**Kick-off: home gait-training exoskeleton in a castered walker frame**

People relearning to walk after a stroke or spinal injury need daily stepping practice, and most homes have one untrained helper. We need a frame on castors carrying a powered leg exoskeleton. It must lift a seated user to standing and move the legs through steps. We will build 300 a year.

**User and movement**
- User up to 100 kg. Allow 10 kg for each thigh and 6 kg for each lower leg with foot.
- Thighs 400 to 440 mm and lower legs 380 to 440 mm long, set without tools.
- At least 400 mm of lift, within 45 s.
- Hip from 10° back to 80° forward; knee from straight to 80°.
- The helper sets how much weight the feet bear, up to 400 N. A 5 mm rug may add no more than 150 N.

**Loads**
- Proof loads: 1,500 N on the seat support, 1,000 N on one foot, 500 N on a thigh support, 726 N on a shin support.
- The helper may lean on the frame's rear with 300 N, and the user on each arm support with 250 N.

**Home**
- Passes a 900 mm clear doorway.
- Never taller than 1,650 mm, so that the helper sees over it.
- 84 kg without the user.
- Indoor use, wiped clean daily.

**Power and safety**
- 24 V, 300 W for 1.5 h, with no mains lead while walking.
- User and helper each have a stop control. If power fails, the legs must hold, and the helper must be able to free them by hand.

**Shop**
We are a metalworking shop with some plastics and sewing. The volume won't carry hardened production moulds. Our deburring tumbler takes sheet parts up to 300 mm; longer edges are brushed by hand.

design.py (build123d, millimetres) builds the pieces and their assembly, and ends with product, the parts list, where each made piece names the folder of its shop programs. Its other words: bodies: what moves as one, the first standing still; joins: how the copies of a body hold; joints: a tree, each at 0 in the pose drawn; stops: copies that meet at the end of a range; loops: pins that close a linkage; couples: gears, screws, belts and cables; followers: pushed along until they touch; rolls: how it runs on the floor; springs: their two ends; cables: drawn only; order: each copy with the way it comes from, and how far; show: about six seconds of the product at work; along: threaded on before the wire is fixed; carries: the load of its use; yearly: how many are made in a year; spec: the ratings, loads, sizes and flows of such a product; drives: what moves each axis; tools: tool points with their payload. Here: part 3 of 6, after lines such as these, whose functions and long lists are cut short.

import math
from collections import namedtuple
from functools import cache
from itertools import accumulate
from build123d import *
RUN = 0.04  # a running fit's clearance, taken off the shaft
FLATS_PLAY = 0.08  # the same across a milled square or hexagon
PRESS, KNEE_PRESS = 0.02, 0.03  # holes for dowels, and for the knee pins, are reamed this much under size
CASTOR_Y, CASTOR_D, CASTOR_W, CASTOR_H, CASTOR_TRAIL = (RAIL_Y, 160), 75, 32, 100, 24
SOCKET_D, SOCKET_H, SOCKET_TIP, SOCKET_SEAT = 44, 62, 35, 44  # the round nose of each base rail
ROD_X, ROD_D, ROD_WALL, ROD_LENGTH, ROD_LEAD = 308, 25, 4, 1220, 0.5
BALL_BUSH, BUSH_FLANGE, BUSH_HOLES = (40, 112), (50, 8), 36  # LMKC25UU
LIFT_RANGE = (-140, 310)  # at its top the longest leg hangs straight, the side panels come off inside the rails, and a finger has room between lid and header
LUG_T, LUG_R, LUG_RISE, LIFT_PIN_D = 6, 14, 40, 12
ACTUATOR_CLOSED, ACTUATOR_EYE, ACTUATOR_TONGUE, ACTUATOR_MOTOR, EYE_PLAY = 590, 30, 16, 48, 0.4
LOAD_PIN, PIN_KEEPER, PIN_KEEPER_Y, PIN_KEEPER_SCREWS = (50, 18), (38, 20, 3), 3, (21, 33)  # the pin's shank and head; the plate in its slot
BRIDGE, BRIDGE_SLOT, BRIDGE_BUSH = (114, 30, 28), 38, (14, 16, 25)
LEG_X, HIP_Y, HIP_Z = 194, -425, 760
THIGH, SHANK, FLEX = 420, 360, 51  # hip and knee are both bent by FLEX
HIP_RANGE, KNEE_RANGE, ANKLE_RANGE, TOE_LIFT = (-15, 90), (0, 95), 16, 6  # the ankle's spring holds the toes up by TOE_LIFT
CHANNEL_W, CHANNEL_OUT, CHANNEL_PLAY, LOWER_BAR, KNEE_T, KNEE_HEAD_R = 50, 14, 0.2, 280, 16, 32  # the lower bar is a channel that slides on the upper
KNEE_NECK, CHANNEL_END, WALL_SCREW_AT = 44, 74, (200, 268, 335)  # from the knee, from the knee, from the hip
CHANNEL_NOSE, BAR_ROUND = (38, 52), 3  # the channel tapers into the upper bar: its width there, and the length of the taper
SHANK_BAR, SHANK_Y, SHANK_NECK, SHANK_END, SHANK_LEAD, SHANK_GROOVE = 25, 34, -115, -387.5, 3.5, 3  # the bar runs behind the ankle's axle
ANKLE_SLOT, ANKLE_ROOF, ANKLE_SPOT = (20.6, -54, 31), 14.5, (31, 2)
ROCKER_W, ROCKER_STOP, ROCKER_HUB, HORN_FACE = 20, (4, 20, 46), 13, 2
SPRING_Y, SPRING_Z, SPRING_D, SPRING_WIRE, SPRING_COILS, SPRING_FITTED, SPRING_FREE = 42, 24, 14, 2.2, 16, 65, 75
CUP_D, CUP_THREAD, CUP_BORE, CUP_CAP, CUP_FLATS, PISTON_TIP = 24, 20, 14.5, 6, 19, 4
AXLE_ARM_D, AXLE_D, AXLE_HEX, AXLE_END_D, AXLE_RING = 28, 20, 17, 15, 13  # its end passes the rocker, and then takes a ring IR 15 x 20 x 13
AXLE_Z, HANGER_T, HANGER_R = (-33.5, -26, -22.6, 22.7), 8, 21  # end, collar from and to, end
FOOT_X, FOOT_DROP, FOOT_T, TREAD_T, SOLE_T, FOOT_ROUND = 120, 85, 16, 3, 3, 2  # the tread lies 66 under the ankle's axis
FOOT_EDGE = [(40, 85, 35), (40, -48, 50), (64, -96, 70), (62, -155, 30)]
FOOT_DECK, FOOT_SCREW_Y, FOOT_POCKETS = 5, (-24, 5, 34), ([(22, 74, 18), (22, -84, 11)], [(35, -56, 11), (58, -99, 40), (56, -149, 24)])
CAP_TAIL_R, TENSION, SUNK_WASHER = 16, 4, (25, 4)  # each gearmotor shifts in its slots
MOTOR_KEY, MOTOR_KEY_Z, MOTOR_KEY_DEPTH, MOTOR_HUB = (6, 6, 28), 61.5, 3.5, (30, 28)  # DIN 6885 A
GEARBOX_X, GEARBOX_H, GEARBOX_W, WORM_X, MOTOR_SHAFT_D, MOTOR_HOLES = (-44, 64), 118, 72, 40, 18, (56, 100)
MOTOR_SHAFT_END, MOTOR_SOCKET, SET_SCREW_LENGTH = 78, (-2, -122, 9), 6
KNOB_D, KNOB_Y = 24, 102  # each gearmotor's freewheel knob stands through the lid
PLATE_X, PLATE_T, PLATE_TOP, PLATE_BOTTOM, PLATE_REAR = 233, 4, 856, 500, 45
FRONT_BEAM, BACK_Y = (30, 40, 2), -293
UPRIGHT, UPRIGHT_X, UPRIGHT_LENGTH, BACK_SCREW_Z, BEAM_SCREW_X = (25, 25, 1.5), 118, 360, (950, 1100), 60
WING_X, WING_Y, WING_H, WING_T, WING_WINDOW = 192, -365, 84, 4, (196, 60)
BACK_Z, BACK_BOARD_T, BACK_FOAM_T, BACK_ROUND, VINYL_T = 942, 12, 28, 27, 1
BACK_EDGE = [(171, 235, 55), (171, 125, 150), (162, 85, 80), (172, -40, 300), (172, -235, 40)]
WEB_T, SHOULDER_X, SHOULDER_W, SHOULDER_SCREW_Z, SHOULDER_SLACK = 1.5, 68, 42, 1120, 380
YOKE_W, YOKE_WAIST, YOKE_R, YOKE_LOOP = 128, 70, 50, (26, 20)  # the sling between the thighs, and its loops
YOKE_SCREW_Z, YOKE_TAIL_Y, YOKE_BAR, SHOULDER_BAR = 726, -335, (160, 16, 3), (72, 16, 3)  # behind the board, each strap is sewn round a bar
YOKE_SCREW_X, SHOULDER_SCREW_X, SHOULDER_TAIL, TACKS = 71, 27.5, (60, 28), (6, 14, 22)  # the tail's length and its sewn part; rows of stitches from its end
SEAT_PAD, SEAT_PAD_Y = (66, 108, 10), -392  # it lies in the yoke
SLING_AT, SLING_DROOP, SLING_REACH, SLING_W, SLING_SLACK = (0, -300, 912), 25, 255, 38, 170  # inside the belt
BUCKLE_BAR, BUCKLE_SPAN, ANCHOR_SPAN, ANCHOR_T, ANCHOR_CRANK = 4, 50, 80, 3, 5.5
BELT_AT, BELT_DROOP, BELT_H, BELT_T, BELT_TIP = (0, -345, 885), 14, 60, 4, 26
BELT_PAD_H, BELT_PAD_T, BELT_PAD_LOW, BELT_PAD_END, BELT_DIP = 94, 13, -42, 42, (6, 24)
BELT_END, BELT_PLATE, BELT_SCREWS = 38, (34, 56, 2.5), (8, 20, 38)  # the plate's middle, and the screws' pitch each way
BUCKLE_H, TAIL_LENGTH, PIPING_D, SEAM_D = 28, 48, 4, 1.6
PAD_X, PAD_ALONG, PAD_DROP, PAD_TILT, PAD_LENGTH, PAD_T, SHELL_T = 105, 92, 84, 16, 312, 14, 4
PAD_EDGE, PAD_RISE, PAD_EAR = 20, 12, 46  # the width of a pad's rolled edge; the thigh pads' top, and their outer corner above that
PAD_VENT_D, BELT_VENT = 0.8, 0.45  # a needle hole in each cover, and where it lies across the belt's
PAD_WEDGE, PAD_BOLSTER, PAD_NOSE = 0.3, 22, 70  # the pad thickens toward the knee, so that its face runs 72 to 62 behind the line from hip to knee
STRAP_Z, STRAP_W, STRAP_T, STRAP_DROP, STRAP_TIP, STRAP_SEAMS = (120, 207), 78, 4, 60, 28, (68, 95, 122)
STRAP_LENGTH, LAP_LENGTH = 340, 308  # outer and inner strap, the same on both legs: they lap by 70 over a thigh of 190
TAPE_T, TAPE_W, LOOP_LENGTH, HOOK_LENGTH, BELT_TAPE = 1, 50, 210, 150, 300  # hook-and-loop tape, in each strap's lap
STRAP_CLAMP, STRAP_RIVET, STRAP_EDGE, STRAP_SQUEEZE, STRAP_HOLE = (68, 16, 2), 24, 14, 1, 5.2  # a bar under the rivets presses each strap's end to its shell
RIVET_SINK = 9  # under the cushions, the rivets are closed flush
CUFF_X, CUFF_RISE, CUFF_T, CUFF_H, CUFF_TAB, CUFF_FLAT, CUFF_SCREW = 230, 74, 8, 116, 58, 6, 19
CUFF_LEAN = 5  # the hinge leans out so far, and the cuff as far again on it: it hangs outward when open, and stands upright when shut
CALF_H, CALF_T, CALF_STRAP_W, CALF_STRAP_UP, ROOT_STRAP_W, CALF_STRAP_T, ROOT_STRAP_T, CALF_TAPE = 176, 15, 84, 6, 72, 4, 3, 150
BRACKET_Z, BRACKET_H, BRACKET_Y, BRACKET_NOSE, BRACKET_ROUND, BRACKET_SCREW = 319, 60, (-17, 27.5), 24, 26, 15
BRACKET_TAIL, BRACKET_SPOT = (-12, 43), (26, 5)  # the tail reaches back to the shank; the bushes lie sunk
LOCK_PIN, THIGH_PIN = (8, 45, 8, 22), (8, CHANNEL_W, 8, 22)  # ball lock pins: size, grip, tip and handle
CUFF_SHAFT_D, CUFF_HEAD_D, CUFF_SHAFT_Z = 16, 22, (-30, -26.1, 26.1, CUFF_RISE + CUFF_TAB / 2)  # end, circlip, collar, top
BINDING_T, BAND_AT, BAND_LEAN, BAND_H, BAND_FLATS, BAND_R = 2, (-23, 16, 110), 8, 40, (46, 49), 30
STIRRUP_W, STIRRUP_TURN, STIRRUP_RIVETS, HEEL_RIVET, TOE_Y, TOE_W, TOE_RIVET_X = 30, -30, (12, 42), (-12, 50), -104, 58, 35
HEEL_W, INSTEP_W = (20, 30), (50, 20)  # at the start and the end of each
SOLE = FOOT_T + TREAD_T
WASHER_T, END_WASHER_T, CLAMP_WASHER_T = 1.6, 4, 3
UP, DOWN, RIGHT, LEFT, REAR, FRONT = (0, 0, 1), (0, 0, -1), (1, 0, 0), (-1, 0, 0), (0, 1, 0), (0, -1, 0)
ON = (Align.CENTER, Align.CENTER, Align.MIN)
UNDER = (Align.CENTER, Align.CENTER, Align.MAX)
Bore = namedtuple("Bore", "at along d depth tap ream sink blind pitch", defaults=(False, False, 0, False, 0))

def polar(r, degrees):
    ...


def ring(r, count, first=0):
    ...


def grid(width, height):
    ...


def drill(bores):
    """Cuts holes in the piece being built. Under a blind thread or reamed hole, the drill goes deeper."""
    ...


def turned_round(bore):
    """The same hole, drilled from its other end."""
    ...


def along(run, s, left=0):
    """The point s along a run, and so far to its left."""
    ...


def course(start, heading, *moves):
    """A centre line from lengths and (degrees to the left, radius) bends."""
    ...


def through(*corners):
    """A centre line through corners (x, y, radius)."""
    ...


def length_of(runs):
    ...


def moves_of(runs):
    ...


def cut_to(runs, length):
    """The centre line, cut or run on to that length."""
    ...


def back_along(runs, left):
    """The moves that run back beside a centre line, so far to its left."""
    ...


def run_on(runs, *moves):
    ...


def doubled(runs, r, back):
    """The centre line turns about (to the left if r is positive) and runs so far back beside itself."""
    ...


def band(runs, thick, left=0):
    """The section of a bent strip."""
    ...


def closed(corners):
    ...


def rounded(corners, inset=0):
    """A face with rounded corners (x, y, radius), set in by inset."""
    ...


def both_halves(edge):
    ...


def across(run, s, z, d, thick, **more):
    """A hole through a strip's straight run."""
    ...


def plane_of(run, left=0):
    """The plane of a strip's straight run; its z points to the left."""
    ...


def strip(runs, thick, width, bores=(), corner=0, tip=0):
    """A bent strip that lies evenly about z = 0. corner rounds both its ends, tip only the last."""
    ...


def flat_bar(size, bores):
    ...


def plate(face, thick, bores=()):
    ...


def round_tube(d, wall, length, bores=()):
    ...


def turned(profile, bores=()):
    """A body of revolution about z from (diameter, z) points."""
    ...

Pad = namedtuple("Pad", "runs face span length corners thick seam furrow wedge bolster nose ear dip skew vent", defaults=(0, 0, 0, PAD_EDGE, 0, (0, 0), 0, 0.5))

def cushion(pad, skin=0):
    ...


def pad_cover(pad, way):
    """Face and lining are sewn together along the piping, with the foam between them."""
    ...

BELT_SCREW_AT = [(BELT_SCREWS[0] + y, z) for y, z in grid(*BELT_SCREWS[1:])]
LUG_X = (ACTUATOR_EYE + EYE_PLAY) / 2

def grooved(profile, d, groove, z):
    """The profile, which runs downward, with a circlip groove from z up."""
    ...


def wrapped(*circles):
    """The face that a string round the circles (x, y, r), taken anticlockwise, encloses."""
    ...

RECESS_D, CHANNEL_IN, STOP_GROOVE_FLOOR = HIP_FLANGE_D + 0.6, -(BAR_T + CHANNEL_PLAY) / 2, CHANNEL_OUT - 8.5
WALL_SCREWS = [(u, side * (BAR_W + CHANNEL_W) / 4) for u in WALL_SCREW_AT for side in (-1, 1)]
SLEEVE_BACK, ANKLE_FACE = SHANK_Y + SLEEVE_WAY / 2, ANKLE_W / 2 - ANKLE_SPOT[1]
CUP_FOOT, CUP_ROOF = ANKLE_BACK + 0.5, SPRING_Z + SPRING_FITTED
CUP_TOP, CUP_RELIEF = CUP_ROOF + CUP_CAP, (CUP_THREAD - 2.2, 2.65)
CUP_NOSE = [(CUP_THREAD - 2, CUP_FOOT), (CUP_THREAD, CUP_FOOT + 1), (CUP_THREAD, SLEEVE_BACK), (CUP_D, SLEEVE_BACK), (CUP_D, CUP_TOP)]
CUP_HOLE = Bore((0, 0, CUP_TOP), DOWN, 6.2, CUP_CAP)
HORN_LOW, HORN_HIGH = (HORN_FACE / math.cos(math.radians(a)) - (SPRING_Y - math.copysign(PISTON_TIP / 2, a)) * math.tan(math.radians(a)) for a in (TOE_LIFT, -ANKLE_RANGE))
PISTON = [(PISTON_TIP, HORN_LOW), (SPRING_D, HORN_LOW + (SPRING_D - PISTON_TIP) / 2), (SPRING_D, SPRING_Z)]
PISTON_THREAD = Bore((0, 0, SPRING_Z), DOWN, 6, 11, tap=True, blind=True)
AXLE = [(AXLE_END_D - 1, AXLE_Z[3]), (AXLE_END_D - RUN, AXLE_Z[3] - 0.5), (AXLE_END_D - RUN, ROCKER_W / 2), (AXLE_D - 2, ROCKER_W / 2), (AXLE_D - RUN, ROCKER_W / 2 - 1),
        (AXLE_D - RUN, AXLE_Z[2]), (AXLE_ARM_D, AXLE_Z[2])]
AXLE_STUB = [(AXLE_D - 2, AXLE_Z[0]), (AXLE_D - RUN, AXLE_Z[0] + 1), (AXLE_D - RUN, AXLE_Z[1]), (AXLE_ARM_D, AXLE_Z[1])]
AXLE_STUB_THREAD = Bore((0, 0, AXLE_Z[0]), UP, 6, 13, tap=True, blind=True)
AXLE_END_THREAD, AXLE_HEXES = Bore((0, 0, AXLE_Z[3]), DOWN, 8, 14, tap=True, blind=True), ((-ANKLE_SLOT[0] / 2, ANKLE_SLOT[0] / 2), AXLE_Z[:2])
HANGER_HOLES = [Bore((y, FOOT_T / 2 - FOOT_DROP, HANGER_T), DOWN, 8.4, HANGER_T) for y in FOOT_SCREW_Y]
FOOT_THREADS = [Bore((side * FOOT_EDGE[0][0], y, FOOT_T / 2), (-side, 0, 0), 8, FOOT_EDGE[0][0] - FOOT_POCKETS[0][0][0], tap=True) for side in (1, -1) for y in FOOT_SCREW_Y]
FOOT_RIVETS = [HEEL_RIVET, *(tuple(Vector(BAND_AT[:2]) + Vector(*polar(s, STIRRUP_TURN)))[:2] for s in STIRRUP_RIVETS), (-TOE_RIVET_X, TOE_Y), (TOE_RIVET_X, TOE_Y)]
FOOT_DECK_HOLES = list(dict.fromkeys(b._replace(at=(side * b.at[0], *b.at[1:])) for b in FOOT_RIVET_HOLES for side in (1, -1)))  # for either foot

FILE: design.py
def rocker_side():
    """Its flanks lie flat on the floor of the housing's pocket at the ends of the ankle's travel. Its horn presses the sprung plunger back as the toes go down."""
    near, top, tip = (tuple(Vector(-ANKLE_ROOF, z).rotate(Axis.Z, -ANKLE_RANGE))[:2] for z in ROCKER_STOP)
    return Plane.YZ * rounded([(*near, 2), (*top, 1), (0, top[1], 3), (ROCKER_HUB, 10, 8), (ROCKER_HUB, -10, 8), (HORN_FACE, -22, 6.5), (HORN_FACE, -tip[1], 1), (tip[0], -tip[1], 1),
                               (near[0], -near[1], 2)])


def hexagon(flats):
    return ring(flats / math.sqrt(3), 6)


def make_ankle_rocker():
    with BuildPart() as rocker:
        extrude(rocker_side(), amount=ROCKER_W / 2, both=True)
        with BuildSketch(Plane.YZ):
            Polygon(*hexagon(AXLE_HEX), align=None)
        extrude(amount=ROCKER_W, both=True, mode=Mode.SUBTRACT)
    return rocker.part


def make_ankle_axle():
    with BuildPart() as axle:
        add(turned([*AXLE, *AXLE_STUB[::-1], (0, AXLE_Z[0]), (0, AXLE_Z[3])]))
        for start, end in AXLE_HEXES:  # the rocker sits on one hexagon, and the foot's hanger on the other
            with BuildSketch(Plane.XY.offset(start)):
                Circle(AXLE_D)
                Polygon(*hexagon(AXLE_HEX - FLATS_PLAY), align=None, mode=Mode.SUBTRACT)
            extrude(amount=end - start, mode=Mode.SUBTRACT)
        drill([AXLE_STUB_THREAD, AXLE_END_THREAD])
    return axle.part


def hanger_outline():
    return wrapped((0, 0, HANGER_R), *((*b.at[:2], FOOT_T / 2 + 1) for b in HANGER_HOLES[::2]))


def make_foot_hanger():
    with BuildPart() as hanger:
        with BuildSketch():
            add(hanger_outline())
            Polygon(*hexagon(AXLE_HEX), align=None, mode=Mode.SUBTRACT)
        extrude(amount=HANGER_T)
        drill(HANGER_HOLES)
    return hanger.part


def make_spring_cup():
    with BuildPart() as cup:
        add(turned([*grooved(CUP_NOSE[::-1], CUP_THREAD, CUP_RELIEF, SLEEVE_BACK - CUP_RELIEF[1]), (CUP_BORE, CUP_FOOT), (CUP_BORE, CUP_ROOF), (0, CUP_ROOF), (0, CUP_TOP)], [CUP_HOLE]))
        with Locations(*((side * (CUP_FLATS + CUP_D) / 2, 0, CUP_TOP) for side in (-1, 1))):  # for a spanner
            Box(CUP_D, CUP_D, CUP_CAP, align=UNDER, mode=Mode.SUBTRACT)
    return cup.part


def make_ankle_plunger():
    """The head of its screw holds it to the cup with the spring preloaded, so the toes stay lifted until 4 N m press them down."""
    return turned([*PISTON, (0, SPRING_Z), (0, HORN_LOW)], [PISTON_THREAD])


def make_ankle_spring():
    return round_tube(SPRING_D, SPRING_WIRE, SPRING_FITTED)


def make_footplate():
    with BuildPart() as foot:
        extrude(rounded(both_halves(FOOT_EDGE)), amount=FOOT_T)
        fillet(foot.edges().filter_by(Plane.XY), FOOT_ROUND)
        for edge in FOOT_POCKETS:  # hollow under its deck, and shut by the sole
            extrude(rounded(both_halves(edge)), amount=FOOT_T - FOOT_DECK, mode=Mode.SUBTRACT)
        drill(FOOT_THREADS + FOOT_DECK_HOLES)
    return foot.part


def make_sole():
    return plate(rounded(both_halves(FOOT_EDGE), FOOT_ROUND), SOLE_T)


def make_tread():
    return plate(rounded(both_halves(FOOT_EDGE), FOOT_ROUND), TREAD_T, [Bore((*at, 0), UP, 4.2, TREAD_T) for at in FOOT_RIVETS])


# ---------------------------------------------------------------- foot binding

LYING, LAP_GAP = SOLE + BINDING_T / 2, 2 * TAPE_T
UNDER_LAP, BAND_TAPE, TOE_TAPE = BINDING_T + LAP_GAP, (30, 74), (38, 70, 90)  # the tapes' width, and their lengths
BAND_FRAME = Location(BAND_AT, (0, -BAND_LEAN, 0))
BAND_SIDES = [(210 + 60 * k, BAND_FLATS[k % 3 != 1] - UNDER_LAP * (k < 2)) for k in range(8)]  # the way each side faces, and its distance; the first two lie under the lap


def band_corner(a, b):
    return tuple((Vector(*polar(a[1], b[0] - 90)) + Vector(*polar(b[1], a[0] + 90))) / math.sin(math.radians(b[0] - a[0])))[:2]


def on_band(way, z):
    """Where the stirrup strap lies on the leaning ankle band, so far over the band's middle."""
    return way * (BAND_FLATS[1] + BINDING_T + 0.6) - z * math.tan(math.radians(BAND_LEAN)) * math.cos(math.radians(STIRRUP_TURN)), BAND_AT[2] + z


ANKLE_BAND = through(polar(*BAND_SIDES[0][::-1]), *((*band_corner(a, b), BAND_R - UNDER_LAP * (k == 0)) for k, (a, b) in enumerate(zip(BAND_SIDES, BAND_SIDES[1:]))),
                     (INSTEP_W[0] / 2, -BAND_FLATS[0]))
STIRRUP = through(on_band(-1, 0), (*on_band(-1, -50), 50), (-24, LYING, 14), (60, LYING, 6), (*on_band(1, -34), 60), on_band(1, 0))
BAND_FRONT, BAND_REAR = (BAND_AT[1] + way * (BAND_FLATS[0] + BINDING_T) for way in (-1, 1))
HEEL_STRAP = through((HEEL_RIVET[1] - 9, LYING), (BAND_REAR, LYING, 6), (BAND_REAR, BAND_AT[2]))
TOE_TOP = SOLE + 30
TOE_STRAP = through((-34, TOE_TOP - UNDER_LAP), (52, TOE_TOP - UNDER_LAP, 16), (68, LYING, 7), (-68, LYING, 7), (-52, TOE_TOP, 20), (66, TOE_TOP, 30), (96, TOE_TOP - 7))
INSTEP_STRAP = through((BAND_FRONT, BAND_AT[2]), (BAND_FRONT, 76, 14), (TOE_Y + 26, TOE_TOP + BINDING_T, 25), (TOE_Y - 26, TOE_TOP + BINDING_T))


def flared(runs, widths, bores=()):
    """A strap of the binding. widths: at its start, at each bend, and at its end."""
    with BuildPart() as strap:
        for k, run in enumerate(runs):
            start, end = widths[(k + 1) // 2] / 2, widths[k // 2 + 1] / 2
            if run.radius:
                extrude(band([run], BINDING_T), amount=start, both=True)
            else:
                with BuildSketch(plane_of(run)):
                    Polygon((0, -start), (run.length, -end), (run.length, end), (0, start), align=None)
                extrude(amount=BINDING_T / 2, both=True)
        if bores:
            drill(bores)
    return strap.part


def sole_rivets(*places):
    return [Bore((x, SOLE, 0), REAR, 4.2, BINDING_T) for x in places]


def make_ankle_band():
    return strip(ANKLE_BAND, BINDING_T, BAND_H, corner=6)


def make_stirrup_strap():
    return strip(STIRRUP, BINDING_T, STIRRUP_W, sole_rivets(*STIRRUP_RIVETS), corner=14)


def make_heel_strap():
    return flared(HEEL_STRAP, (HEEL_W[0], *HEEL_W), sole_rivets(HEEL_RIVET[1]))


def make_toe_strap():
    return strip(TOE_STRAP, BINDING_T, TOE_W, sole_rivets(-TOE_RIVET_X, TOE_RIVET_X), corner=8, tip=22)


def make_instep_strap():
    return flared(INSTEP_STRAP, (INSTEP_W[0], INSTEP_W[1] + 10, INSTEP_W[1], INSTEP_W[1]))


# ---------------------------------------------------------------- calf cuff; about its hinge, swung open
# Shut, the shell lies before the shin. The root strap comes from under the pad's inner edge, and the calf strap from the shell's lip laps over it behind the calf.

BRACKET_SEAT, UPRIGHT_IN_HINGE = LEG_X + SHANK_BAR / 2 - CUFF_X, Plane(Rot(0, -CUFF_LEAN, 0))
CUFF_SEAT, CUFF_SEAT_END = Plane(Location((0, 0, CUFF_RISE), (0, CUFF_LEAN, 0))), -CUFF_TAB / 2 - 2
BRACKET_BORE = Bore((0, 0, BRACKET_H / 2 - BRACKET_SPOT[1]), DOWN, CUFF_SHAFT_D + 2, BRACKET_H - 2 * BRACKET_SPOT[1], ream=True)
BRACKET_THREADS = [Bore(tuple(UPRIGHT_IN_HINGE.from_local_coords((BRACKET_SEAT, SHANK_Y, up * BRACKET_SCREW))), tuple(UPRIGHT_IN_HINGE.x_dir), 6, 13.5, tap=True) for up in (-1, 1)]
BRACKET_LATCH_HOLE = Bore((0, BRACKET_Y[1], 0), FRONT, LOCK_PIN[0] + 0.1, BRACKET_Y[1] - BRACKET_Y[0])
CUFF_CLIP = (15.2, 1.1)  # groove for DIN 471 16 x 1
CUFF_SHAFT = [(CUFF_SHAFT_D - 1, CUFF_SHAFT_Z[0]), (CUFF_SHAFT_D - RUN, CUFF_SHAFT_Z[0] + 0.5), (CUFF_SHAFT_D - RUN, CUFF_SHAFT_Z[2]), (CUFF_HEAD_D, CUFF_SHAFT_Z[2])]
CUFF_LATCH_HOLE = Bore((0, CUFF_SHAFT_D / 2, 0), FRONT, LOCK_PIN[0] + 0.3, CUFF_SHAFT_D)
CUFF_THREADS = [Bore(tuple(CUFF_SEAT.from_local_coords((CUFF_FLAT, 0, up * CUFF_SCREW))), tuple(-CUFF_SEAT.x_dir), 6, CUFF_HEAD_D - 2, tap=True) for up in (-1, 1)]
CUFF_R, CUFF_ARC, CUFF_LIP, CUFF_HEEL, CUFF_BEND, CUFF_NECK = 80, 73, 26, 11, (55, 43), 24
CUFF_PEG_HOLE = Bore((CUFF_HEAD_D / 2, 0, BRACKET_H / 2 + 3), LEFT, 5 - PRESS, 9, ream=True, blind=True)  # the shaft's peg meets the bracket's when the cuff is shut
CUFF_STOP_HOLE = Bore((-17, 5.5, BRACKET_H / 2), DOWN, 6 - PRESS, 19.5, ream=True, blind=True)
CUFF = course((CUFF_FLAT + CUFF_T / 2, -CUFF_HEEL), 90, CUFF_HEEL + 7, (-CUFF_BEND[0], CUFF_BEND[1]), CUFF_NECK, (-CUFF_ARC, CUFF_R), CUFF_LIP)
CUFF_RIVET_S, ROOT_RIVET_S = 16, 15
CUFF_SCREW_HOLES = [across(CUFF[0], CUFF_HEEL, up * CUFF_SCREW, 6.6, CUFF_T) for up in (-1, 1)]
LIP_RIVETS = [across(CUFF[4], CUFF_RIVET_S, up * STRAP_RIVET, STRAP_HOLE, CUFF_T) for up in (-1, 1)]
LIP_SINKS = [turned_round(b)._replace(sink=RIVET_SINK) for b in LIP_RIVETS]
ROOT_RIVETS = [turned_round(across(CUFF[2], ROOT_RIVET_S, up * STRAP_RIVET, STRAP_HOLE, CUFF_T)) for up in (-1, 1)]
CALF_LIFT, CALF_LIFT_ARC = 7, 48  # toward the hinge, the cushion rides over the root strap's clamp

CALF_COURSE = course(along(CUFF[4], CUFF_LIP + 40), CUFF[4].heading + 180, CUFF_LIP + 40, (CUFF_ARC - CALF_LIFT_ARC, CUFF_R),
                     (CALF_LIFT_ARC, CUFF_R - CALF_LIFT / (1 - math.cos(math.radians(CALF_LIFT_ARC)))), 80)
CALF_OFF, ROOT_OFF, CALF_LAP_OFF = (CUFF_T + CALF_STRAP_T) / 2, (CUFF_T + ROOT_STRAP_T) / 2, (CALF_STRAP_T + ROOT_STRAP_T) / 2 + LAP_GAP
CALF_START = along(CUFF[4], 0, CALF_OFF)
CALF_IN, CALF_BACK = 63, -58  # the closed straps pass the shank bar, and the back of the calf
CLOSED_CALF_STRAP = through(tuple(CALF_START)[:2], (*tuple(along(CUFF[4], 45, CALF_OFF))[:2], 14), (168, CALF_BACK, 52), (CALF_IN, CALF_BACK, 40), (CALF_IN, -12))
CALF_FOLD, FOLD_R = 30, 6
OPEN_CALF_STRAP = cut_to(course(CALF_START, CUFF[4].heading, CALF_FOLD, (195, FOLD_R), 53, (CUFF_ARC - 22, CUFF_R + CALF_OFF + 1), 40), length_of(CLOSED_CALF_STRAP))
ROOT_TAIL = cut_to(CUFF[3:], 10)
ROOT = course(along(ROOT_TAIL[0], 10, -ROOT_OFF), CUFF[3].heading + 180 - math.degrees(10 / CUFF_R), *back_along([CUFF[2], *ROOT_TAIL], -ROOT_OFF),
              (14, CUFF_BEND[1] - ROOT_OFF), 3, (76 + CUFF_BEND[0], 7))
ROOT_TURN, ROOT_X, ROOT_LENGTH = along(ROOT[-1], ROOT[-1].length), CALF_IN + CALF_LAP_OFF, 235
ROOT_WAY = through(tuple(ROOT_TURN)[:2], (ROOT_X, ROOT_TURN.Y, 8), (ROOT_X, CLOSED_CALF_STRAP[-1].start.Y))
CLOSED_ROOT_STRAP = cut_to(run_on(ROOT, *moves_of(ROOT_WAY), *back_along(CLOSED_CALF_STRAP[2:-1], -CALF_LAP_OFF)), ROOT_LENGTH)
ROOT_WRAP = [(CUFF_FLAT + CUFF_T + 6.5, -CUFF_HEEL - 3.5, 6), (-17, -CUFF_HEEL - 3.5, 12), (-17, 38, 20), (60, 92)]
ROOT_KNEE = along(ROOT[1], (ROOT_WRAP[0][0] - ROOT[1].start.X) / math.cos(math.radians(ROOT[1].heading)))
OPEN_ROOT_STRAP = cut_to(run_on(ROOT[:1], *moves_of(through(tuple(ROOT[1].start)[:2], (ROOT_KNEE.X, ROOT_KNEE.Y, 24), *ROOT_WRAP))), ROOT_LENGTH)
CALF_WIDTH = CALF_COURSE[0].length + CUFF[3].length + CUFF_NECK - 3
CALF_PAD = Pad(CALF_COURSE, CUFF_T / 2, (28, CALF_WIDTH), CALF_H, (20, 16, 30, 28), CALF_T, CALF_WIDTH / 2 + 9.5, furrow=7, skew=math.tan(math.radians(2 * CUFF_LEAN)))


def bracket_outline():
    """As seen from the front: a lug with a round nose."""
    lean, half = math.radians(CUFF_LEAN), BRACKET_H / 2
    low, high = (BRACKET_SEAT / math.cos(lean) - z * math.tan(lean) for z in (-half, half))
    return Plane.XZ.offset(-BRACKET_Y[0]) * rounded([(low, -half, 3.5), (BRACKET_NOSE, -half, BRACKET_ROUND), (BRACKET_NOSE, half, BRACKET_ROUND), (high, half, 3.5)])


@cache
def make_right_cuff_bracket():
    with BuildPart() as bracket:
        extrude(bracket_outline(), amount=BRACKET_TAIL[1] - BRACKET_Y[0], dir=REAR)
        fillet(bracket.faces().sort_by(Axis.Y)[0].edges(), BAR_ROUND)
        with Locations((BRACKET_TAIL[0], BRACKET_Y[1], 0)):
            Box(BRACKET_H, BRACKET_H, 2 * BRACKET_H, align=(Align.MIN, Align.MIN, Align.CENTER), mode=Mode.SUBTRACT)
        drill([Bore((0, 0, up * BRACKET_H / 2), (0, 0, -up), *BRACKET_SPOT) for up in (-1, 1)])
        drill([BRACKET_BORE, BRACKET_LATCH_HOLE, *BRACKET_THREADS, CUFF_STOP_HOLE])
    return bracket.part


def make_left_cuff_bracket():
    return mirror(make_right_cuff_bracket(), Plane.XY)


def make_cuff_shaft():
    down = [(0, CUFF_SHAFT_Z[3]), (CUFF_HEAD_D - 2, CUFF_SHAFT_Z[3]), (CUFF_HEAD_D, CUFF_SHAFT_Z[3] - 1), *CUFF_SHAFT[::-1], (0, CUFF_SHAFT_Z[0])]
    with BuildPart() as shaft:
        add(turned(grooved(down, CUFF_SHAFT_D - RUN, CUFF_CLIP, CUFF_SHAFT_Z[1] - CUFF_CLIP[1])))
        with Locations(CUFF_SEAT.location * Pos(CUFF_FLAT, 0, CUFF_SEAT_END)):
            Box(CUFF_HEAD_D, CUFF_HEAD_D, CUFF_RISE, align=(Align.MIN, Align.CENTER, Align.MIN), mode=Mode.SUBTRACT)
        drill([CUFF_LATCH_HOLE, CUFF_PEG_HOLE, *CUFF_THREADS])
    return shaft.part


def make_cuff_shell():
    neck = CUFF[2]
    half = [(0, CUFF_TAB / 2), (5, CUFF_TAB / 2), (CUFF_NECK - 5, CUFF_H / 2), (CUFF_NECK, CUFF_H / 2)]
    with BuildPart() as shell:
        add(strip(CUFF[3:], CUFF_T, CUFF_H, tip=8))
        extrude(band(CUFF[:2], CUFF_T), amount=CUFF_TAB / 2, both=True)
        with BuildSketch(plane_of(neck)) as flare:
            Polygon(*((s, -z) for s, z in half), *half[::-1], align=None)
            fillet(flare.vertices().filter_by_position(Axis.X, 1, CUFF_NECK - 1), 7)
        extrude(amount=CUFF_T / 2, both=True)
        drill(CUFF_SCREW_HOLES + LIP_SINKS + ROOT_RIVETS)
    return shell.part


def make_right_calf_pad():
    return cushion(CALF_PAD)


def make_right_calf_cover():
    return pad_cover(CALF_PAD, REAR)


def make_left_calf_cover():
    return mirror(make_right_calf_cover(), Plane.XY)


def make_left_calf_pad():
    return mirror(make_right_calf_pad(), Plane.XY)


def calf_strap(runs, rivets_z):
    return strip(runs, CALF_STRAP_T, CALF_STRAP_W, [across(runs[0], CUFF_RIVET_S, rivets_z + up * STRAP_RIVET, STRAP_HOLE, CALF_STRAP_T) for up in (-1, 1)])


def make_closed_calf_strap():
    return calf_strap(CLOSED_CALF_STRAP, CALF_STRAP_UP)


def make_open_calf_strap():
    return calf_strap(OPEN_CALF_STRAP, -CALF_STRAP_UP)


def root_strap(runs):
    return strip(runs, ROOT_STRAP_T, ROOT_STRAP_W, [across(runs[1], CUFF_NECK - ROOT_RIVET_S, up * STRAP_RIVET, STRAP_HOLE, ROOT_STRAP_T) for up in (-1, 1)])


def make_closed_root_strap():
    return root_strap(CLOSED_ROOT_STRAP)


def make_open_root_strap():
    return root_strap(OPEN_ROOT_STRAP)


# ---------------------------------------------------------------- thigh pad; z runs toward the knee along the floor of its trough

# The shell is screwed to the lower bar, so it keeps its distance from the knee at every thigh length. Its metal ends 97 mm short of
# the knee's axis, clear of the calf at full bend; only the pad's soft nose stands out further. The pad's outer bolster stands between the thigh and the straps' clamps.
TROUGH_R, TROUGH_IN, TROUGH_OUT, WALL_R, LAND, PAD_LIP = 112, 33, 15, 36, 28, 4
WALL_X = LEG_X + CHANNEL_IN - SHELL_T / 2 - PAD_X
WALL_FLAT = (WALL_X - TROUGH_R * math.sin(math.radians(TROUGH_OUT)) - WALL_R * (1 - math.sin(math.radians(TROUGH_OUT)))) / math.cos(math.radians(TROUGH_OUT))
SHELL_Z, STRAP_CREST, PAD_CLIMB, THIGH_LAP_OFF = (30, 242), 127, 37, STRAP_T + LAP_GAP  # the pad climbs so many degrees round the wall's bend


def trough(land, wall):
    start = Vector(0, TROUGH_R - SHELL_T / 2) + Vector(*polar(TROUGH_R, -90 - TROUGH_IN)) - Vector(*polar(land, -TROUGH_IN))
    return course(start, -TROUGH_IN, land, (TROUGH_IN + TROUGH_OUT, TROUGH_R), WALL_FLAT, (90 - TROUGH_OUT, WALL_R), wall)


def on_wall(u, n):
    """From along and above the thigh bar's centre line to the trough's height and length."""
    z, h, _ = Vector(u - PAD_ALONG, n + PAD_DROP).rotate(Axis.Z, PAD_TILT)
    return h, z


def wall_height(z, n):
    return (PAD_DROP + n + z * math.sin(math.radians(PAD_TILT))) / math.cos(math.radians(PAD_TILT))


THIGH_SHELL, THIGH_COURSE = trough(LAND, 140), trough(LAND + PAD_LIP + 12, 40)
THIGH_SPAN = length_of(THIGH_COURSE[:3]) + WALL_R * math.radians(PAD_CLIMB)
OPEN_PAD = Pad(THIGH_COURSE, SHELL_T / 2, (4, THIGH_SPAN), PAD_LENGTH, (32, 14, 30, 26), PAD_T, THIGH_COURSE[0].length + TROUGH_R * math.radians(TROUGH_IN - 1), 6,
               PAD_WEDGE, PAD_BOLSTER, PAD_NOSE, PAD_EAR)
CLOSED_PAD = OPEN_PAD._replace(span=(12, THIGH_SPAN), corners=(38, 14, 58, 56))  # the left one is rounder at the knee
WALL_FACE, STRAP_H = WALL_X - SHELL_T / 2, [wall_height(z, -STRAP_DROP) for z in STRAP_Z]
WALL_HOLES = [Bore((WALL_FACE, *on_wall(u, n)), RIGHT, 5.5, SHELL_T, sink=11.2) for u, n in WALL_SCREWS]
THIGH_RIVETS = [*(Bore((WALL_FACE, h, z + side * STRAP_RIVET), RIGHT, STRAP_HOLE, SHELL_T) for h, z in zip(STRAP_H, STRAP_Z) for side in (-1, 1)),
                *(turned_round(across(THIGH_SHELL[0], LAND / 2, z + side * STRAP_RIVET, STRAP_HOLE, SHELL_T)) for z in STRAP_Z for side in (-1, 1))]
THIGH_SINKS = [turned_round(b)._replace(sink=RIVET_SINK) for b in THIGH_RIVETS]
STRAP_X, LAP_OFF = WALL_FACE - STRAP_T / 2, -(SHELL_T + STRAP_T) / 2
LAP_START, LAP_X = tuple(along(THIGH_SHELL[0], LAND / 2 + STRAP_EDGE, LAP_OFF))[:2], -97
LAP_TURN = (LAP_X, LAP_START[1] + (LAP_START[0] - LAP_X) * math.tan(math.radians(TROUGH_IN)))
ARCH = [(STRAP_X, 98, 22), (-15, 90, 50), (LAP_X + THIGH_LAP_OFF, 48, 24)]  # the closed straps' corners, above their rivets

FOLDED_STRAP = cut_to(run_on(through((STRAP_X, -STRAP_EDGE), (STRAP_X, 50, 10), (STRAP_X - 8, 68, 10), (STRAP_X - 8, STRAP_CREST, 24), (STRAP_X + 50, STRAP_CREST, 24),
                                     (STRAP_X + 50, 39)), (-180, FOLD_R), 40), STRAP_LENGTH)
CLOSED_STRAP = cut_to(through((STRAP_X, -STRAP_EDGE), *ARCH, (ARCH[-1][0], 0)), STRAP_LENGTH)
UPPER_LAP, LOWER_LAP = (cut_to(run_on(through(LAP_START, (*LAP_TURN, 11), (LAP_X, h + CLOSED_STRAP[-1].start.Y)), *back_along(CLOSED_STRAP[2:-1], -THIGH_LAP_OFF)), LAP_LENGTH)
                        for h in STRAP_H)
FOLDED_LAP = cut_to(course(LAP_START, 180 - TROUGH_IN, STRAP_EDGE + LAND / 2 + 2, (180, FOLD_R), LAND + 2, (TROUGH_IN + TROUGH_OUT, TROUGH_R - LAP_OFF + 2 * FOLD_R), 4,
                           (-180, FOLD_R), 4, (-25, TROUGH_R - LAP_OFF + 4 * FOLD_R), STRAP_TIP), LAP_LENGTH)
STRAP_CLAMP_HOLES = [Bore((side * STRAP_RIVET, 0, 0), UP, STRAP_HOLE, STRAP_CLAMP[2]) for side in (-1, 1)]


def make_right_thigh_shell():
    floor, top = THIGH_SHELL[4].start.Y, CHANNEL_W / 2
    nose = [on_wall(u, n) for u, n in ((THIGH - LOWER_BAR + 2, -top), (WALL_SCREW_AT[0] - 14, top))]
    with BuildPart() as shell:
        extrude(band(THIGH_SHELL[:4], SHELL_T).moved(Pos(0, 0, SHELL_Z[0])), amount=SHELL_Z[1] - SHELL_Z[0])
        with BuildSketch(Plane.YZ.offset(WALL_FACE)) as wall:
            Polygon((floor, SHELL_Z[0]), *nose, (wall_height(SHELL_Z[1], top), SHELL_Z[1]), (floor, SHELL_Z[1]), align=None)
            fillet(wall.vertices().sort_by(Axis.X)[-2:], 8)
        extrude(amount=SHELL_T)
        drill(WALL_HOLES + THIGH_SINKS)
    return shell.part


def make_left_thigh_shell():
    return mirror(make_right_thigh_shell(), Plane.XY)


def make_right_thigh_pad():
    return cushion(OPEN_PAD)


def make_left_thigh_pad():
    return mirror(cushion(CLOSED_PAD), Plane.XY)


def make_right_thigh_cover():
    return pad_cover(OPEN_PAD, FRONT)


def make_left_thigh_cover():
    return mirror(pad_cover(CLOSED_PAD, FRONT), Plane.XY)


def thigh_strap(runs, tip=0):
    return strip(runs, STRAP_T, STRAP_W, [across(runs[0], STRAP_EDGE, side * STRAP_RIVET, STRAP_HOLE, STRAP_T) for side in (-1, 1)], tip=tip)


def make_closed_thigh_strap():
    return thigh_strap(CLOSED_STRAP)


def make_folded_thigh_strap():
    return thigh_strap(FOLDED_STRAP)


def make_upper_lap_strap():
    return thigh_strap(UPPER_LAP, STRAP_TIP)


def make_lower_lap_strap():
    return thigh_strap(LOWER_LAP, STRAP_TIP)


def make_folded_lap_strap():
    return thigh_strap(FOLDED_LAP, STRAP_TIP)


def make_strap_clamp():
    return flat_bar(STRAP_CLAMP, STRAP_CLAMP_HOLES)


# ---------------------------------------------------------------- back pad and harness
# The user's weight rests in the yoke, a padded webbing sling between the thighs, and on the thigh shells. The yoke's rear is sewn round a bar on the back board,
# and its front to the sling strap, which is buckled to both wings of the belt bracket. The shoulder straps buckle into its two arms.

BACK_DEPTH = BACK_BOARD_T + BACK_FOAM_T
BACK_FACE, BACK_TOP, BACK_LOW = BACK_Y - BACK_DEPTH - VINYL_T, BACK_Z + BACK_EDGE[0][1], BACK_Z + BACK_EDGE[-1][1]
TEE_NUTS = [(side * x, z) for x, z in (*((UPRIGHT_X, z) for z in BACK_SCREW_Z), (BEAM_SCREW_X, HIP_Z), (YOKE_SCREW_X, YOKE_SCREW_Z),
                                       *((SHOULDER_X + way * SHOULDER_SCREW_X, SHOULDER_SCREW_Z) for way in (-1, 1))) for side in (1, -1)]
BOARD_BORES = [Bore((x, z - BACK_Z, BACK_BOARD_T), DOWN, 7.7, BACK_BOARD_T) for x, z in TEE_NUTS]
BACK_RIM, OVER, BENEATH = closed(both_halves(BACK_EDGE)[::-1]), BACK_TOP + PIPING_D + WEB_T / 2, BACK_LOW - PIPING_D - WEB_T / 2
LOOP_R = (BUCKLE_BAR + WEB_T) / 2  # webbing round a buckle's bar
BAR_R, PLY = (YOKE_BAR[2] + WASHER_T) / 2, WEB_T + 0.2  # webbing round a bar that stands on washers; from one sewn ply to the next
WEB_Y, WEB_OUT_Y = BACK_Y + WASHER_T / 2, BACK_Y + WASHER_T / 2 + 2 * BAR_R

YOKE_FRONT = Vector(SLING_AT[1:]) - Vector(*polar(SLING_REACH - WEB_T, SLING_DROOP))  # where the sling strap crosses it
YOKE_RISE = Vector(*polar(1, 90 + SLING_DROOP))
YOKE_KNEE, YOKE_TOP = YOKE_FRONT + YOKE_RISE * (BENEATH - YOKE_FRONT.Y) / YOKE_RISE.Y, YOKE_FRONT + YOKE_RISE * YOKE_LOOP[0]
YOKE_BAR_TOP = YOKE_SCREW_Z + YOKE_BAR[1] / 2
YOKE_TAIL = through((YOKE_TAIL_Y, BENEATH - PLY), (WEB_OUT_Y, BENEATH - PLY, 6), (WEB_OUT_Y, YOKE_BAR_TOP))
YOKE_SEAT = through((WEB_Y, YOKE_BAR_TOP), (WEB_Y, BENEATH, 3), (YOKE_KNEE.X, BENEATH, YOKE_R), (YOKE_TOP.X, YOKE_TOP.Y))
YOKE = doubled(run_on(YOKE_TAIL, (180, BAR_R), *moves_of(YOKE_SEAT)), -LOOP_R, YOKE_LOOP[1])
YOKE_BAR_HOLES, SHOULDER_BAR_HOLES = ([Bore((side * x, 0, 0), UP, 6.6, YOKE_BAR[2]) for side in (-1, 1)] for x in (YOKE_SCREW_X, SHOULDER_SCREW_X))

SLING_BAR_X = WING_X - WING_T - ANCHOR_CRANK
SLING_HALF = doubled(through((0, -SLING_REACH), (SLING_BAR_X - 20, -SLING_REACH, 85), (SLING_BAR_X + LOOP_R, -ANCHOR_SPAN - 0.4)), LOOP_R, SLING_SLACK)
SLING_END, SLING_MOVES = along(SLING_HALF[-1], SLING_HALF[-1].length), moves_of(SLING_HALF)
SLING = course((-SLING_END.X, SLING_END.Y), -SLING_HALF[-1].heading - math.degrees(SLING_HALF[-1].length / SLING_HALF[-1].radius),
               *SLING_MOVES[:0:-1], 2 * SLING_MOVES[0], *SLING_MOVES[1:])

CROWN_R = BACK_ROUND + VINYL_T + PIPING_D + WEB_T / 2
CROWN, YOKE_BAR_AT = Vector(BACK_FACE + BACK_ROUND + VINYL_T, OVER - CROWN_R), along(YOKE[9], 0, -LOOP_R)
SHOULDER_REACH = math.sqrt((CROWN - YOKE_BAR_AT).length ** 2 - (CROWN_R + LOOP_R) ** 2)
SHOULDER_RISE = math.degrees(math.atan2(CROWN.Y - YOKE_BAR_AT.Y, CROWN.X - YOKE_BAR_AT.X) + math.atan2(CROWN_R + LOOP_R, SHOULDER_REACH))
SHOULDER_LOW = SHOULDER_SCREW_Z - SHOULDER_BAR[1] / 2
SHOULDER_END = SHOULDER_LOW + SHOULDER_TAIL[0]
SHOULDER_LOOP = through((WEB_Y + PLY, SHOULDER_END), (WEB_Y + PLY, SHOULDER_END - SHOULDER_TAIL[1], 6), (WEB_OUT_Y, SHOULDER_END - SHOULDER_TAIL[1] - 10, 6), (WEB_OUT_Y, SHOULDER_LOW))
SHOULDER_STRAP = doubled(run_on(SHOULDER_LOOP, (-180, BAR_R), OVER - SHOULDER_LOW - 3, (90, 3), WEB_Y - 3 - CROWN.X,
                                (SHOULDER_RISE, CROWN_R), SHOULDER_REACH - BUCKLE_SPAN), -LOOP_R, SHOULDER_SLACK)

BELT_X, BELT_SIDE, BELT_BENDS, BELT_R, BELT_LAP_OFF = WING_X + BELT_T / 2, BELT_END + 120, [(-62, 115), 8], 271, BELT_T + LAP_GAP
RIGHT_BELT = course((BELT_X, BELT_END), -90, BELT_SIDE, *BELT_BENDS, (-56, BELT_R), 8, (-28, BELT_BENDS[0][1] + BELT_LAP_OFF), BELT_TIP + 2)
LEFT_BELT = course((BELT_X, BELT_END), -90, BELT_SIDE - BELT_LAP_OFF * math.sin(math.radians(-BELT_BENDS[0][0])), *BELT_BENDS, (-40, BELT_R - BELT_LAP_OFF))
BELT_SPAN = (BELT_SIDE + 24, length_of(RIGHT_BELT) + 10)
BELT_PAD = Pad(cut_to(RIGHT_BELT, BELT_SPAN[1] + 10), BELT_T / 2, BELT_SPAN, BELT_PAD_H, (BELT_PAD_END,) * 4, BELT_PAD_T, sum(BELT_SPAN) / 2, dip=BELT_DIP, vent=BELT_VENT)
BELT_PLATE_HOLES = [Bore((*at, 0), UP, 5.5, BELT_PLATE[2]) for at in grid(*BELT_SCREWS[1:])]


def back_form(skin):
    with BuildPart() as form:
        extrude(rounded(both_halves(BACK_EDGE), VINYL_T - skin), amount=BACK_DEPTH + skin)
        fillet(form.faces().sort_by(Axis.Z)[-1].edges(), BACK_ROUND + skin)
    return form.part


def make_back_board():
    return plate(rounded(both_halves(BACK_EDGE), VINYL_T), BACK_BOARD_T, BOARD_BORES)


def make_back_foam():
    with BuildPart() as foam:
        add(back_form(0))
        split(bisect_by=Plane.XY.offset(BACK_BOARD_T))
    return foam.part


def make_back_cover():
    with BuildPart() as cover:
        add(back_form(VINYL_T))
        add(back_form(0), mode=Mode.SUBTRACT)
    return cover.part


def make_shoulder_strap():
    """Its slack runs back from the release buckle to the top of the pad, under the keeper."""
    return strip(SHOULDER_STRAP, WEB_T, SHOULDER_W)


def make_strap_tail():
    with BuildPart() as tail:
        with BuildSketch():
            RectangleRounded(SHOULDER_W, TAIL_LENGTH, 5)
        extrude(amount=WEB_T)
    return tail.part


def make_harness_yoke():
    outer, inner, flat, front = SHOULDER_X + SHOULDER_W / 2, SHOULDER_X - SHOULDER_W / 2, YOKE[6], YOKE[8]
    saddle = [(0, YOKE_W / 2), (0.25 * flat.length, YOKE_W / 2), (0.55 * flat.length, YOKE_WAIST / 2), (0.8 * flat.length, YOKE_WAIST / 2), (flat.length, YOKE_W / 2)]
    spread = front.length - YOKE_LOOP[0] - SLING_W / 2
    arms = [(0, YOKE_W / 2), (spread, outer), (front.length, outer), (front.length, inner), (spread, inner), (10, 14)]
    with BuildPart() as yoke:
        for runs in (YOKE[:6], YOKE[7:8]):
            extrude(band(runs, WEB_T), amount=YOKE_W / 2, both=True)
        for run, half in ((flat, saddle), (front, arms)):
            with BuildSketch(plane_of(run)):
                Polygon(*((s, -z) for s, z in half), *half[::-1], align=None)
            extrude(amount=WEB_T / 2, both=True)
        for z in (inner, -outer):  # each loop is sewn down round its buckle's bar
            extrude(band(YOKE[9:], WEB_T).moved(Pos(0, 0, z)), amount=SHOULDER_W)
    return yoke.part


def make_yoke_bar():
    return flat_bar(YOKE_BAR, YOKE_BAR_HOLES)


def make_shoulder_bar():
    return flat_bar(SHOULDER_BAR, SHOULDER_BAR_HOLES)


def make_seat_pad():
    with BuildPart() as pad:
        with BuildSketch():
            RectangleRounded(*SEAT_PAD[:2], 20)
        extrude(amount=SEAT_PAD[2])
    return pad.part


def make_sling_strap():
    return strip(SLING, WEB_T, SLING_W)


def belt(runs, tip=0):
    return strip(runs, BELT_T, BELT_H, [across(runs[0], BELT_END - y, z, 5.5, BELT_T) for y, z in BELT_SCREW_AT], tip=tip)


def make_right_belt():
    return belt(RIGHT_BELT, BELT_TIP)


def make_left_belt():
    return belt(LEFT_BELT)


def make_belt_pad():
    return cushion(BELT_PAD)


def make_belt_cover():
    return pad_cover(BELT_PAD, REAR)


def make_belt_plate():
    return flat_bar(BELT_PLATE, BELT_PLATE_HOLES)


# ---------------------------------------------------------------- bought parts

HEADS = {"ISO7380": {4: (7.6, 2.2), 5: (9.5, 2.75), 6: (10.5, 3.3), 8: (14, 4.4), 3: (5.7, 1.65)}, "ISO4762": {5: (8.5, 5), 6: (10, 6)}, "ISO10642": {5: (11.2, 3.1), 6: (13.44, 3.72)}}


@cache
def make_screw(name):
    standard, size = name.split()
    d, length = (int(v) for v in size[1:].split("x"))
    head, high = HEADS[standard][d] if standard in HEADS else (d, 0)
    top = high * (standard != "ISO10642")
    profile = {"ISO7380": [(d, 0), (head, 0), (head, 0.15 * high), (0.85 * head, 0.55 * high), (0.6 * head, high)], "ISO4762": [(d, 0), (head, 0), (head, high)],
               "ISO10642": [(d, -high), (head, 0)], "ISO4026": [(d, 0)]}[standard]
    with BuildPart() as screw:
        add(turned([(0, -length), (d - 1.2, -length), (d, 0.6 - length), *profile, (0, top)]))
        with BuildSketch(Plane.XY.offset(top)):
            RegularPolygon(0.28 * d, 6, major_radius=False)
        extrude(amount=-0.36 * d, mode=Mode.SUBTRACT)
    return screw.part


@cache
def make_nut(d, flats, high, collar=0):
    with BuildPart() as nut:
        with BuildSketch():
            RegularPolygon(flats / 2, 6, major_radius=False)
        extrude(amount=high)
        if collar:
            Cylinder(0.45 * flats, high + collar, align=ON)
        Hole(d / 2)
    return nut.part


@cache
def make_ring(bore, d, thick):
    return round_tube(d, (d - bore) / 2, thick)


SUNK_WASHER_HOLE = Bore((0, 0, SUNK_WASHER[1]), DOWN, 6.6, SUNK_WASHER[1], sink=13.5)


def make_countersunk_washer():
    d, thick = SUNK_WASHER
    return turned([(0, 0), (d, 0), (d, thick - 1), (d - 2, thick), (0, thick)], [SUNK_WASHER_HOLE])


def make_inner_ring(bore, land, width):
    return turned([(land, 0), (bore + 1, 0), (bore, 0.5), (bore, width - 0.5), (bore + 1, width), (land, width)])


def make_bush(bore, d, length, flange, thick):
    """The flange stands on z = 0."""
    end = thick - length
    return turned([(bore, thick - 0.5), (bore + 1, thick), (flange, thick), (flange, 0), (d, 0), (d, end + 0.5), (d - 0.6, end), (bore, end)])


def make_outer_ring(land, d, width):
    """With the balls and the seals, which stand back from the faces."""
    inside = (land + d) / 2
    return turned([(d - 1, width), (d, width - 0.5), (d, 0.5), (d - 1, 0), (inside, 0), (inside, 0.5), (land + 0.1, 0.5), (land + 0.1, width - 0.5), (inside, width - 0.5), (inside, width)])


@cache
def make_key(key):
    with BuildPart() as bar:
        with BuildSketch():
            SlotOverall(key[2], key[0])
        extrude(amount=key[1])
    return bar.part


@cache
def make_dowel(d, length):
    return turned([(0, 0), (0.8 * d, 0), (d, 0.1 * d), (d, length - 0.1 * d), (0.8 * d, length), (0, length)])


def make_rivet(d, grip, sink=0):
    head = [(0, 0.6 * d), (0.5 * d, 0.6 * d), (1.25 * d, 0.38 * d), (1.75 * d, 0), (d, 0)]
    return turned(head + ([(d, (sink - d) / 2 - grip), (sink, -grip), (0, -grip)] if sink else [(across_it, -grip - z) for across_it, z in head[::-1]]))


@cache
def make_flanged(bore, d, length, flange, thick):
    """A rivet nut, clinch nut or tee nut: the flange stands on z = 0."""
    return turned([(bore, thick), (flange, thick), (flange, 0), (d, 0), (d, thick - length), (bore, thick - length)])


@cache
def make_circlip(groove, outside, thick, gap):
    with BuildPart() as clip:
        add(make_ring(groove, outside, thick))
        with Locations((outside / 2, 0)):
            Box(outside, gap, 2 * thick, mode=Mode.SUBTRACT)
    return clip.part


@cache
def make_standoff(d, flats, length, stud):
    with BuildPart() as post:
        with BuildSketch():
            RegularPolygon(flats / 2, 6, major_radius=False)
        extrude(amount=length)
        Cylinder(d / 2, stud, align=UNDER)
        drill([Bore((0, 0, length), DOWN, d, min(2.5 * d, length - 2))])
    return post.part


@cache
def make_tube_plug(w, h, wall):
    with BuildPart() as plug:
        with BuildSketch():
            RectangleRounded(w, h, 2 * wall)
        extrude(amount=4)
        chamfer(plug.faces().sort_by(Axis.Z)[-1].edges(), 1)
        with BuildSketch():
            RectangleRounded(w - 2 * wall, h - 2 * wall, wall)
            Rectangle(w - 4 * wall - 1, h - 4 * wall - 1, mode=Mode.SUBTRACT)
        extrude(amount=-13)
    return plug.part


CASTOR_AXLE = (CASTOR_TRAIL, 0, CASTOR_D / 2 - CASTOR_H)
CASTOR_HOOD = [(-5.2, 0, 22, 22), (-16, 4, 30, 26), (-30, 11, 38, 27.5), (-46, 18, 37, 26), (-62, 23, 25, 23), (-75, 24, 10, 19.5)]  # height, middle, half length, half width
CASTOR_ARCH, CASTOR_PEDAL = -19, ((0, 0, -17), 11, 70)  # the pedals' place, radius and span


def make_castor_head():
    return turned([(0, 25), (10, 25), (12, 24), (12, 0), (40, 0), (44, -2), (44, -5), (12, -5), (12, -7.9), (17, -7.9), (17, -9.9), (0, -9.9)])


def make_castor_fork():
    gap = CASTOR_W + 3
    with BuildPart() as fork:
        for z, x, length, width in CASTOR_HOOD:
            with BuildSketch(Plane((x, 0, z))):
                Ellipse(length, width)
        loft()
        with Locations(Location(CASTOR_PEDAL[0], (90, 0, 0))):
            Cylinder(*CASTOR_PEDAL[1:])
        fillet([edge for end in (0, -1) for edge in fork.faces().sort_by(Axis.Y)[end].edges()], 6)
        with BuildSketch(Plane.YZ):
            with Locations((0, CASTOR_ARCH)):
                RectangleRounded(gap, CASTOR_H, 13, align=(Align.CENTER, Align.MAX))
        extrude(amount=CASTOR_D, both=True, mode=Mode.SUBTRACT)
        add(turned([(0, 0), (12.2, 0), (12.2, -7.7), (18, -7.7), (18, CASTOR_ARCH - 2), (0, CASTOR_ARCH - 2)]), mode=Mode.SUBTRACT)
        with Locations((0, 0, CASTOR_HOOD[0][0])):
            Cylinder(SOCKET_D / 2 + 1, 5, align=ON, mode=Mode.SUBTRACT)
        with Locations(Location(CASTOR_AXLE, (90, 0, 0))):
            Cylinder(4, gap + 2)
    return fork.part


def make_castor_wheel():
    with BuildPart() as wheel:
        with Locations(Location(CASTOR_AXLE, (90, 0, 0))):
            Cylinder(CASTOR_D / 2, CASTOR_W)
            fillet(wheel.edges().filter_by(GeomType.CIRCLE), 10)
            Cylinder(27, CASTOR_W, mode=Mode.SUBTRACT)
            Cylinder(27, 12)
            Cylinder(9, CASTOR_W + 2.6)
            Cylinder(4.1, CASTOR_W + 3, mode=Mode.SUBTRACT)
    return wheel.part


BUSH_FLANGE_HOLES = [Bore((*at, BUSH_FLANGE[1]), DOWN, 5.5, BUSH_FLANGE[1]) for at in grid(BUSH_HOLES, BUSH_HOLES)]


def make_ball_bush():
    with BuildPart() as bush:
        with BuildSketch():
            RectangleRounded(BUSH_FLANGE[0], BUSH_FLANGE[0], 8)
        extrude(amount=BUSH_FLANGE[1])
        with Locations((0, 0, BUSH_FLANGE[1] / 2)):
            Cylinder((BALL_BUSH[0] - RUN) / 2, BALL_BUSH[1])
        Hole((ROD_D + RUN) / 2)
        drill(BUSH_FLANGE_HOLES)
    return bush.part


ACTUATOR_NOSE = ACTUATOR_CLOSED - 26

def make_actuator_housing():
    with BuildPart() as housing:
        with BuildSketch(Plane.XY.offset(21)):
            add(wrapped((0, 0, 21), (-ACTUATOR_MOTOR, 0, 26)))
        extrude(amount=45)
        with Locations((0, 0, -LUG_R)):
            Box(ACTUATOR_EYE, ACTUATOR_EYE, 21 + LUG_R, align=ON)
        with Locations((-ACTUATOR_MOTOR, 0, 66)):
            Cylinder(24, 105, align=ON)
        with BuildSketch(Plane.XY.offset(171)):  # the socket for lowering by hand
            with Locations((-ACTUATOR_MOTOR, 0)):
                RegularPolygon(3, 6, major_radius=False)
        extrude(amount=-8, mode=Mode.SUBTRACT)
        with Locations((0, 0, 66)):
            Cylinder(19, ACTUATOR_NOSE - 66, align=ON)
        stroke = LIFT_RANGE[1] - LIFT_RANGE[0]
        drill([Bore((0, 0, 70), UP, 35, stroke + 30), Bore((0, 0, 70), UP, 28.2, ACTUATOR_CLOSED), Bore((0, -20, 0), REAR, LIFT_PIN_D, 40)])
    return housing.part


def make_actuator_rod():
    foot = 70 - ACTUATOR_CLOSED
    with BuildPart() as rod:
        add(turned([(0, LUG_R), (ACTUATOR_EYE - 2, LUG_R), (ACTUATOR_EYE, LUG_R - 1), (ACTUATOR_EYE, -22), (28, -22), (28, foot + 30), (34.8, foot + 30), (34.8, foot), (0, foot)]))
        with Locations(*((side * (ACTUATOR_TONGUE + ACTUATOR_EYE) / 2, 0, 0) for side in (-1, 1))):
            Box(ACTUATOR_EYE, ACTUATOR_EYE, 2 * LUG_R + 6, mode=Mode.SUBTRACT)
        drill([Bore((-20, 0, 0), RIGHT, LIFT_PIN_D + 0.1, 40)])
    return rod.part


def make_clevis_pin():
    grip = BRIDGE[1] + 0.4
    return turned([(0, 4), (20, 4), (20, 0), (LIFT_PIN_D, 0), (LIFT_PIN_D, -grip), (9, -grip), (9, -grip - 1.15), (LIFT_PIN_D, -grip - 1.15), (LIFT_PIN_D, -35), (10, -36), (0, -36)])


LOAD_PIN_X = LUG_X + LUG_T + 0.5  # its head stands clear of the lug


def make_load_pin():
    (length, head), d = LOAD_PIN, LIFT_PIN_D - RUN
    with BuildPart() as pin:
        add(turned([(0, head), (20, head), (20, 0), (d, 0), (d, 0.8 - length), (d - 1.6, -length), (0, -length)]))
        with Locations((PIN_KEEPER_Y, 0, -LOAD_PIN_X - LUG_X - LUG_T - PIN_KEEPER[2] / 2)):  # the keeper's slot, along the measuring axis
            Box(d, d, PIN_KEEPER[2] + 0.2, align=(Align.MIN, Align.CENTER, Align.CENTER), mode=Mode.SUBTRACT)
    return pin.part


GEARBOX_THREADS = [Bore((x, y, side * GEARBOX_W / 2), (0, 0, -side), 8, 14) for x, y in grid(*MOTOR_HOLES) for side in (-1, 1)]


def make_gearmotor_case():
    with BuildPart() as case:
        with BuildSketch():
            with Locations((sum(GEARBOX_X) / 2, 0)):
                RectangleRounded(GEARBOX_X[1] - GEARBOX_X[0], GEARBOX_H, 10)
        extrude(amount=GEARBOX_W / 2, both=True)
        with Locations(Location((WORM_X, -GEARBOX_H / 2, 0), (90, 0, 0))):
            Cylinder(30, 112, align=ON)  # motor
            Cylinder(27, 149, align=ON)  # brake and encoder
        with Locations((MOTOR_SOCKET[0] + 3, MOTOR_SOCKET[1] + 32, 0)):
            Box(26, 40, 36)
        with Locations(*(Location((*MOTOR_SOCKET[:2], side * MOTOR_SOCKET[2]), (-90, 0, 0)) for side in (-1, 1))):
            Cylinder(7, 12, align=ON)  # keyed power and signal sockets
        drill([*GEARBOX_THREADS, Bore((0, 0, -GEARBOX_W / 2), UP, MOTOR_SHAFT_D + 0.1, GEARBOX_W), Bore((0, GEARBOX_H / 2, 0), FRONT, 10.1, 15)])
        Cylinder(30, 20, mode=Mode.SUBTRACT)
    return case.part


def make_freewheel_knob():
    """A quarter turn frees the output from the worm wheel, so that a helper can bend a leg that has no power."""
    neck = KNOB_Y - GEARBOX_H / 2
    with BuildPart() as knob:
        add(turned([(0, -14.9), (10, -14.9), (10, neck), (KNOB_D, neck), (KNOB_D, neck + 5), (0, neck + 5)]))
        with BuildSketch(Plane.XY.offset(neck)):
            SlotOverall(KNOB_D - 1, 7)
        extrude(amount=18)
    return knob.part


GEARBOX_Z, KEY_FLOOR = PLATE_X - GEARBOX_W / 2 - LEG_X, MOTOR_SHAFT_D / 2 - MOTOR_KEY_DEPTH
KEY_SEAT = Location(Plane((KEY_FLOOR, 0, MOTOR_KEY_Z), UP, RIGHT))
SET_SCREW_HOLE = Bore((-MOTOR_HUB[0] / 2, 0, -MOTOR_HUB[1] / 2), RIGHT, 6, (MOTOR_HUB[0] - MOTOR_SHAFT_D) / 2)
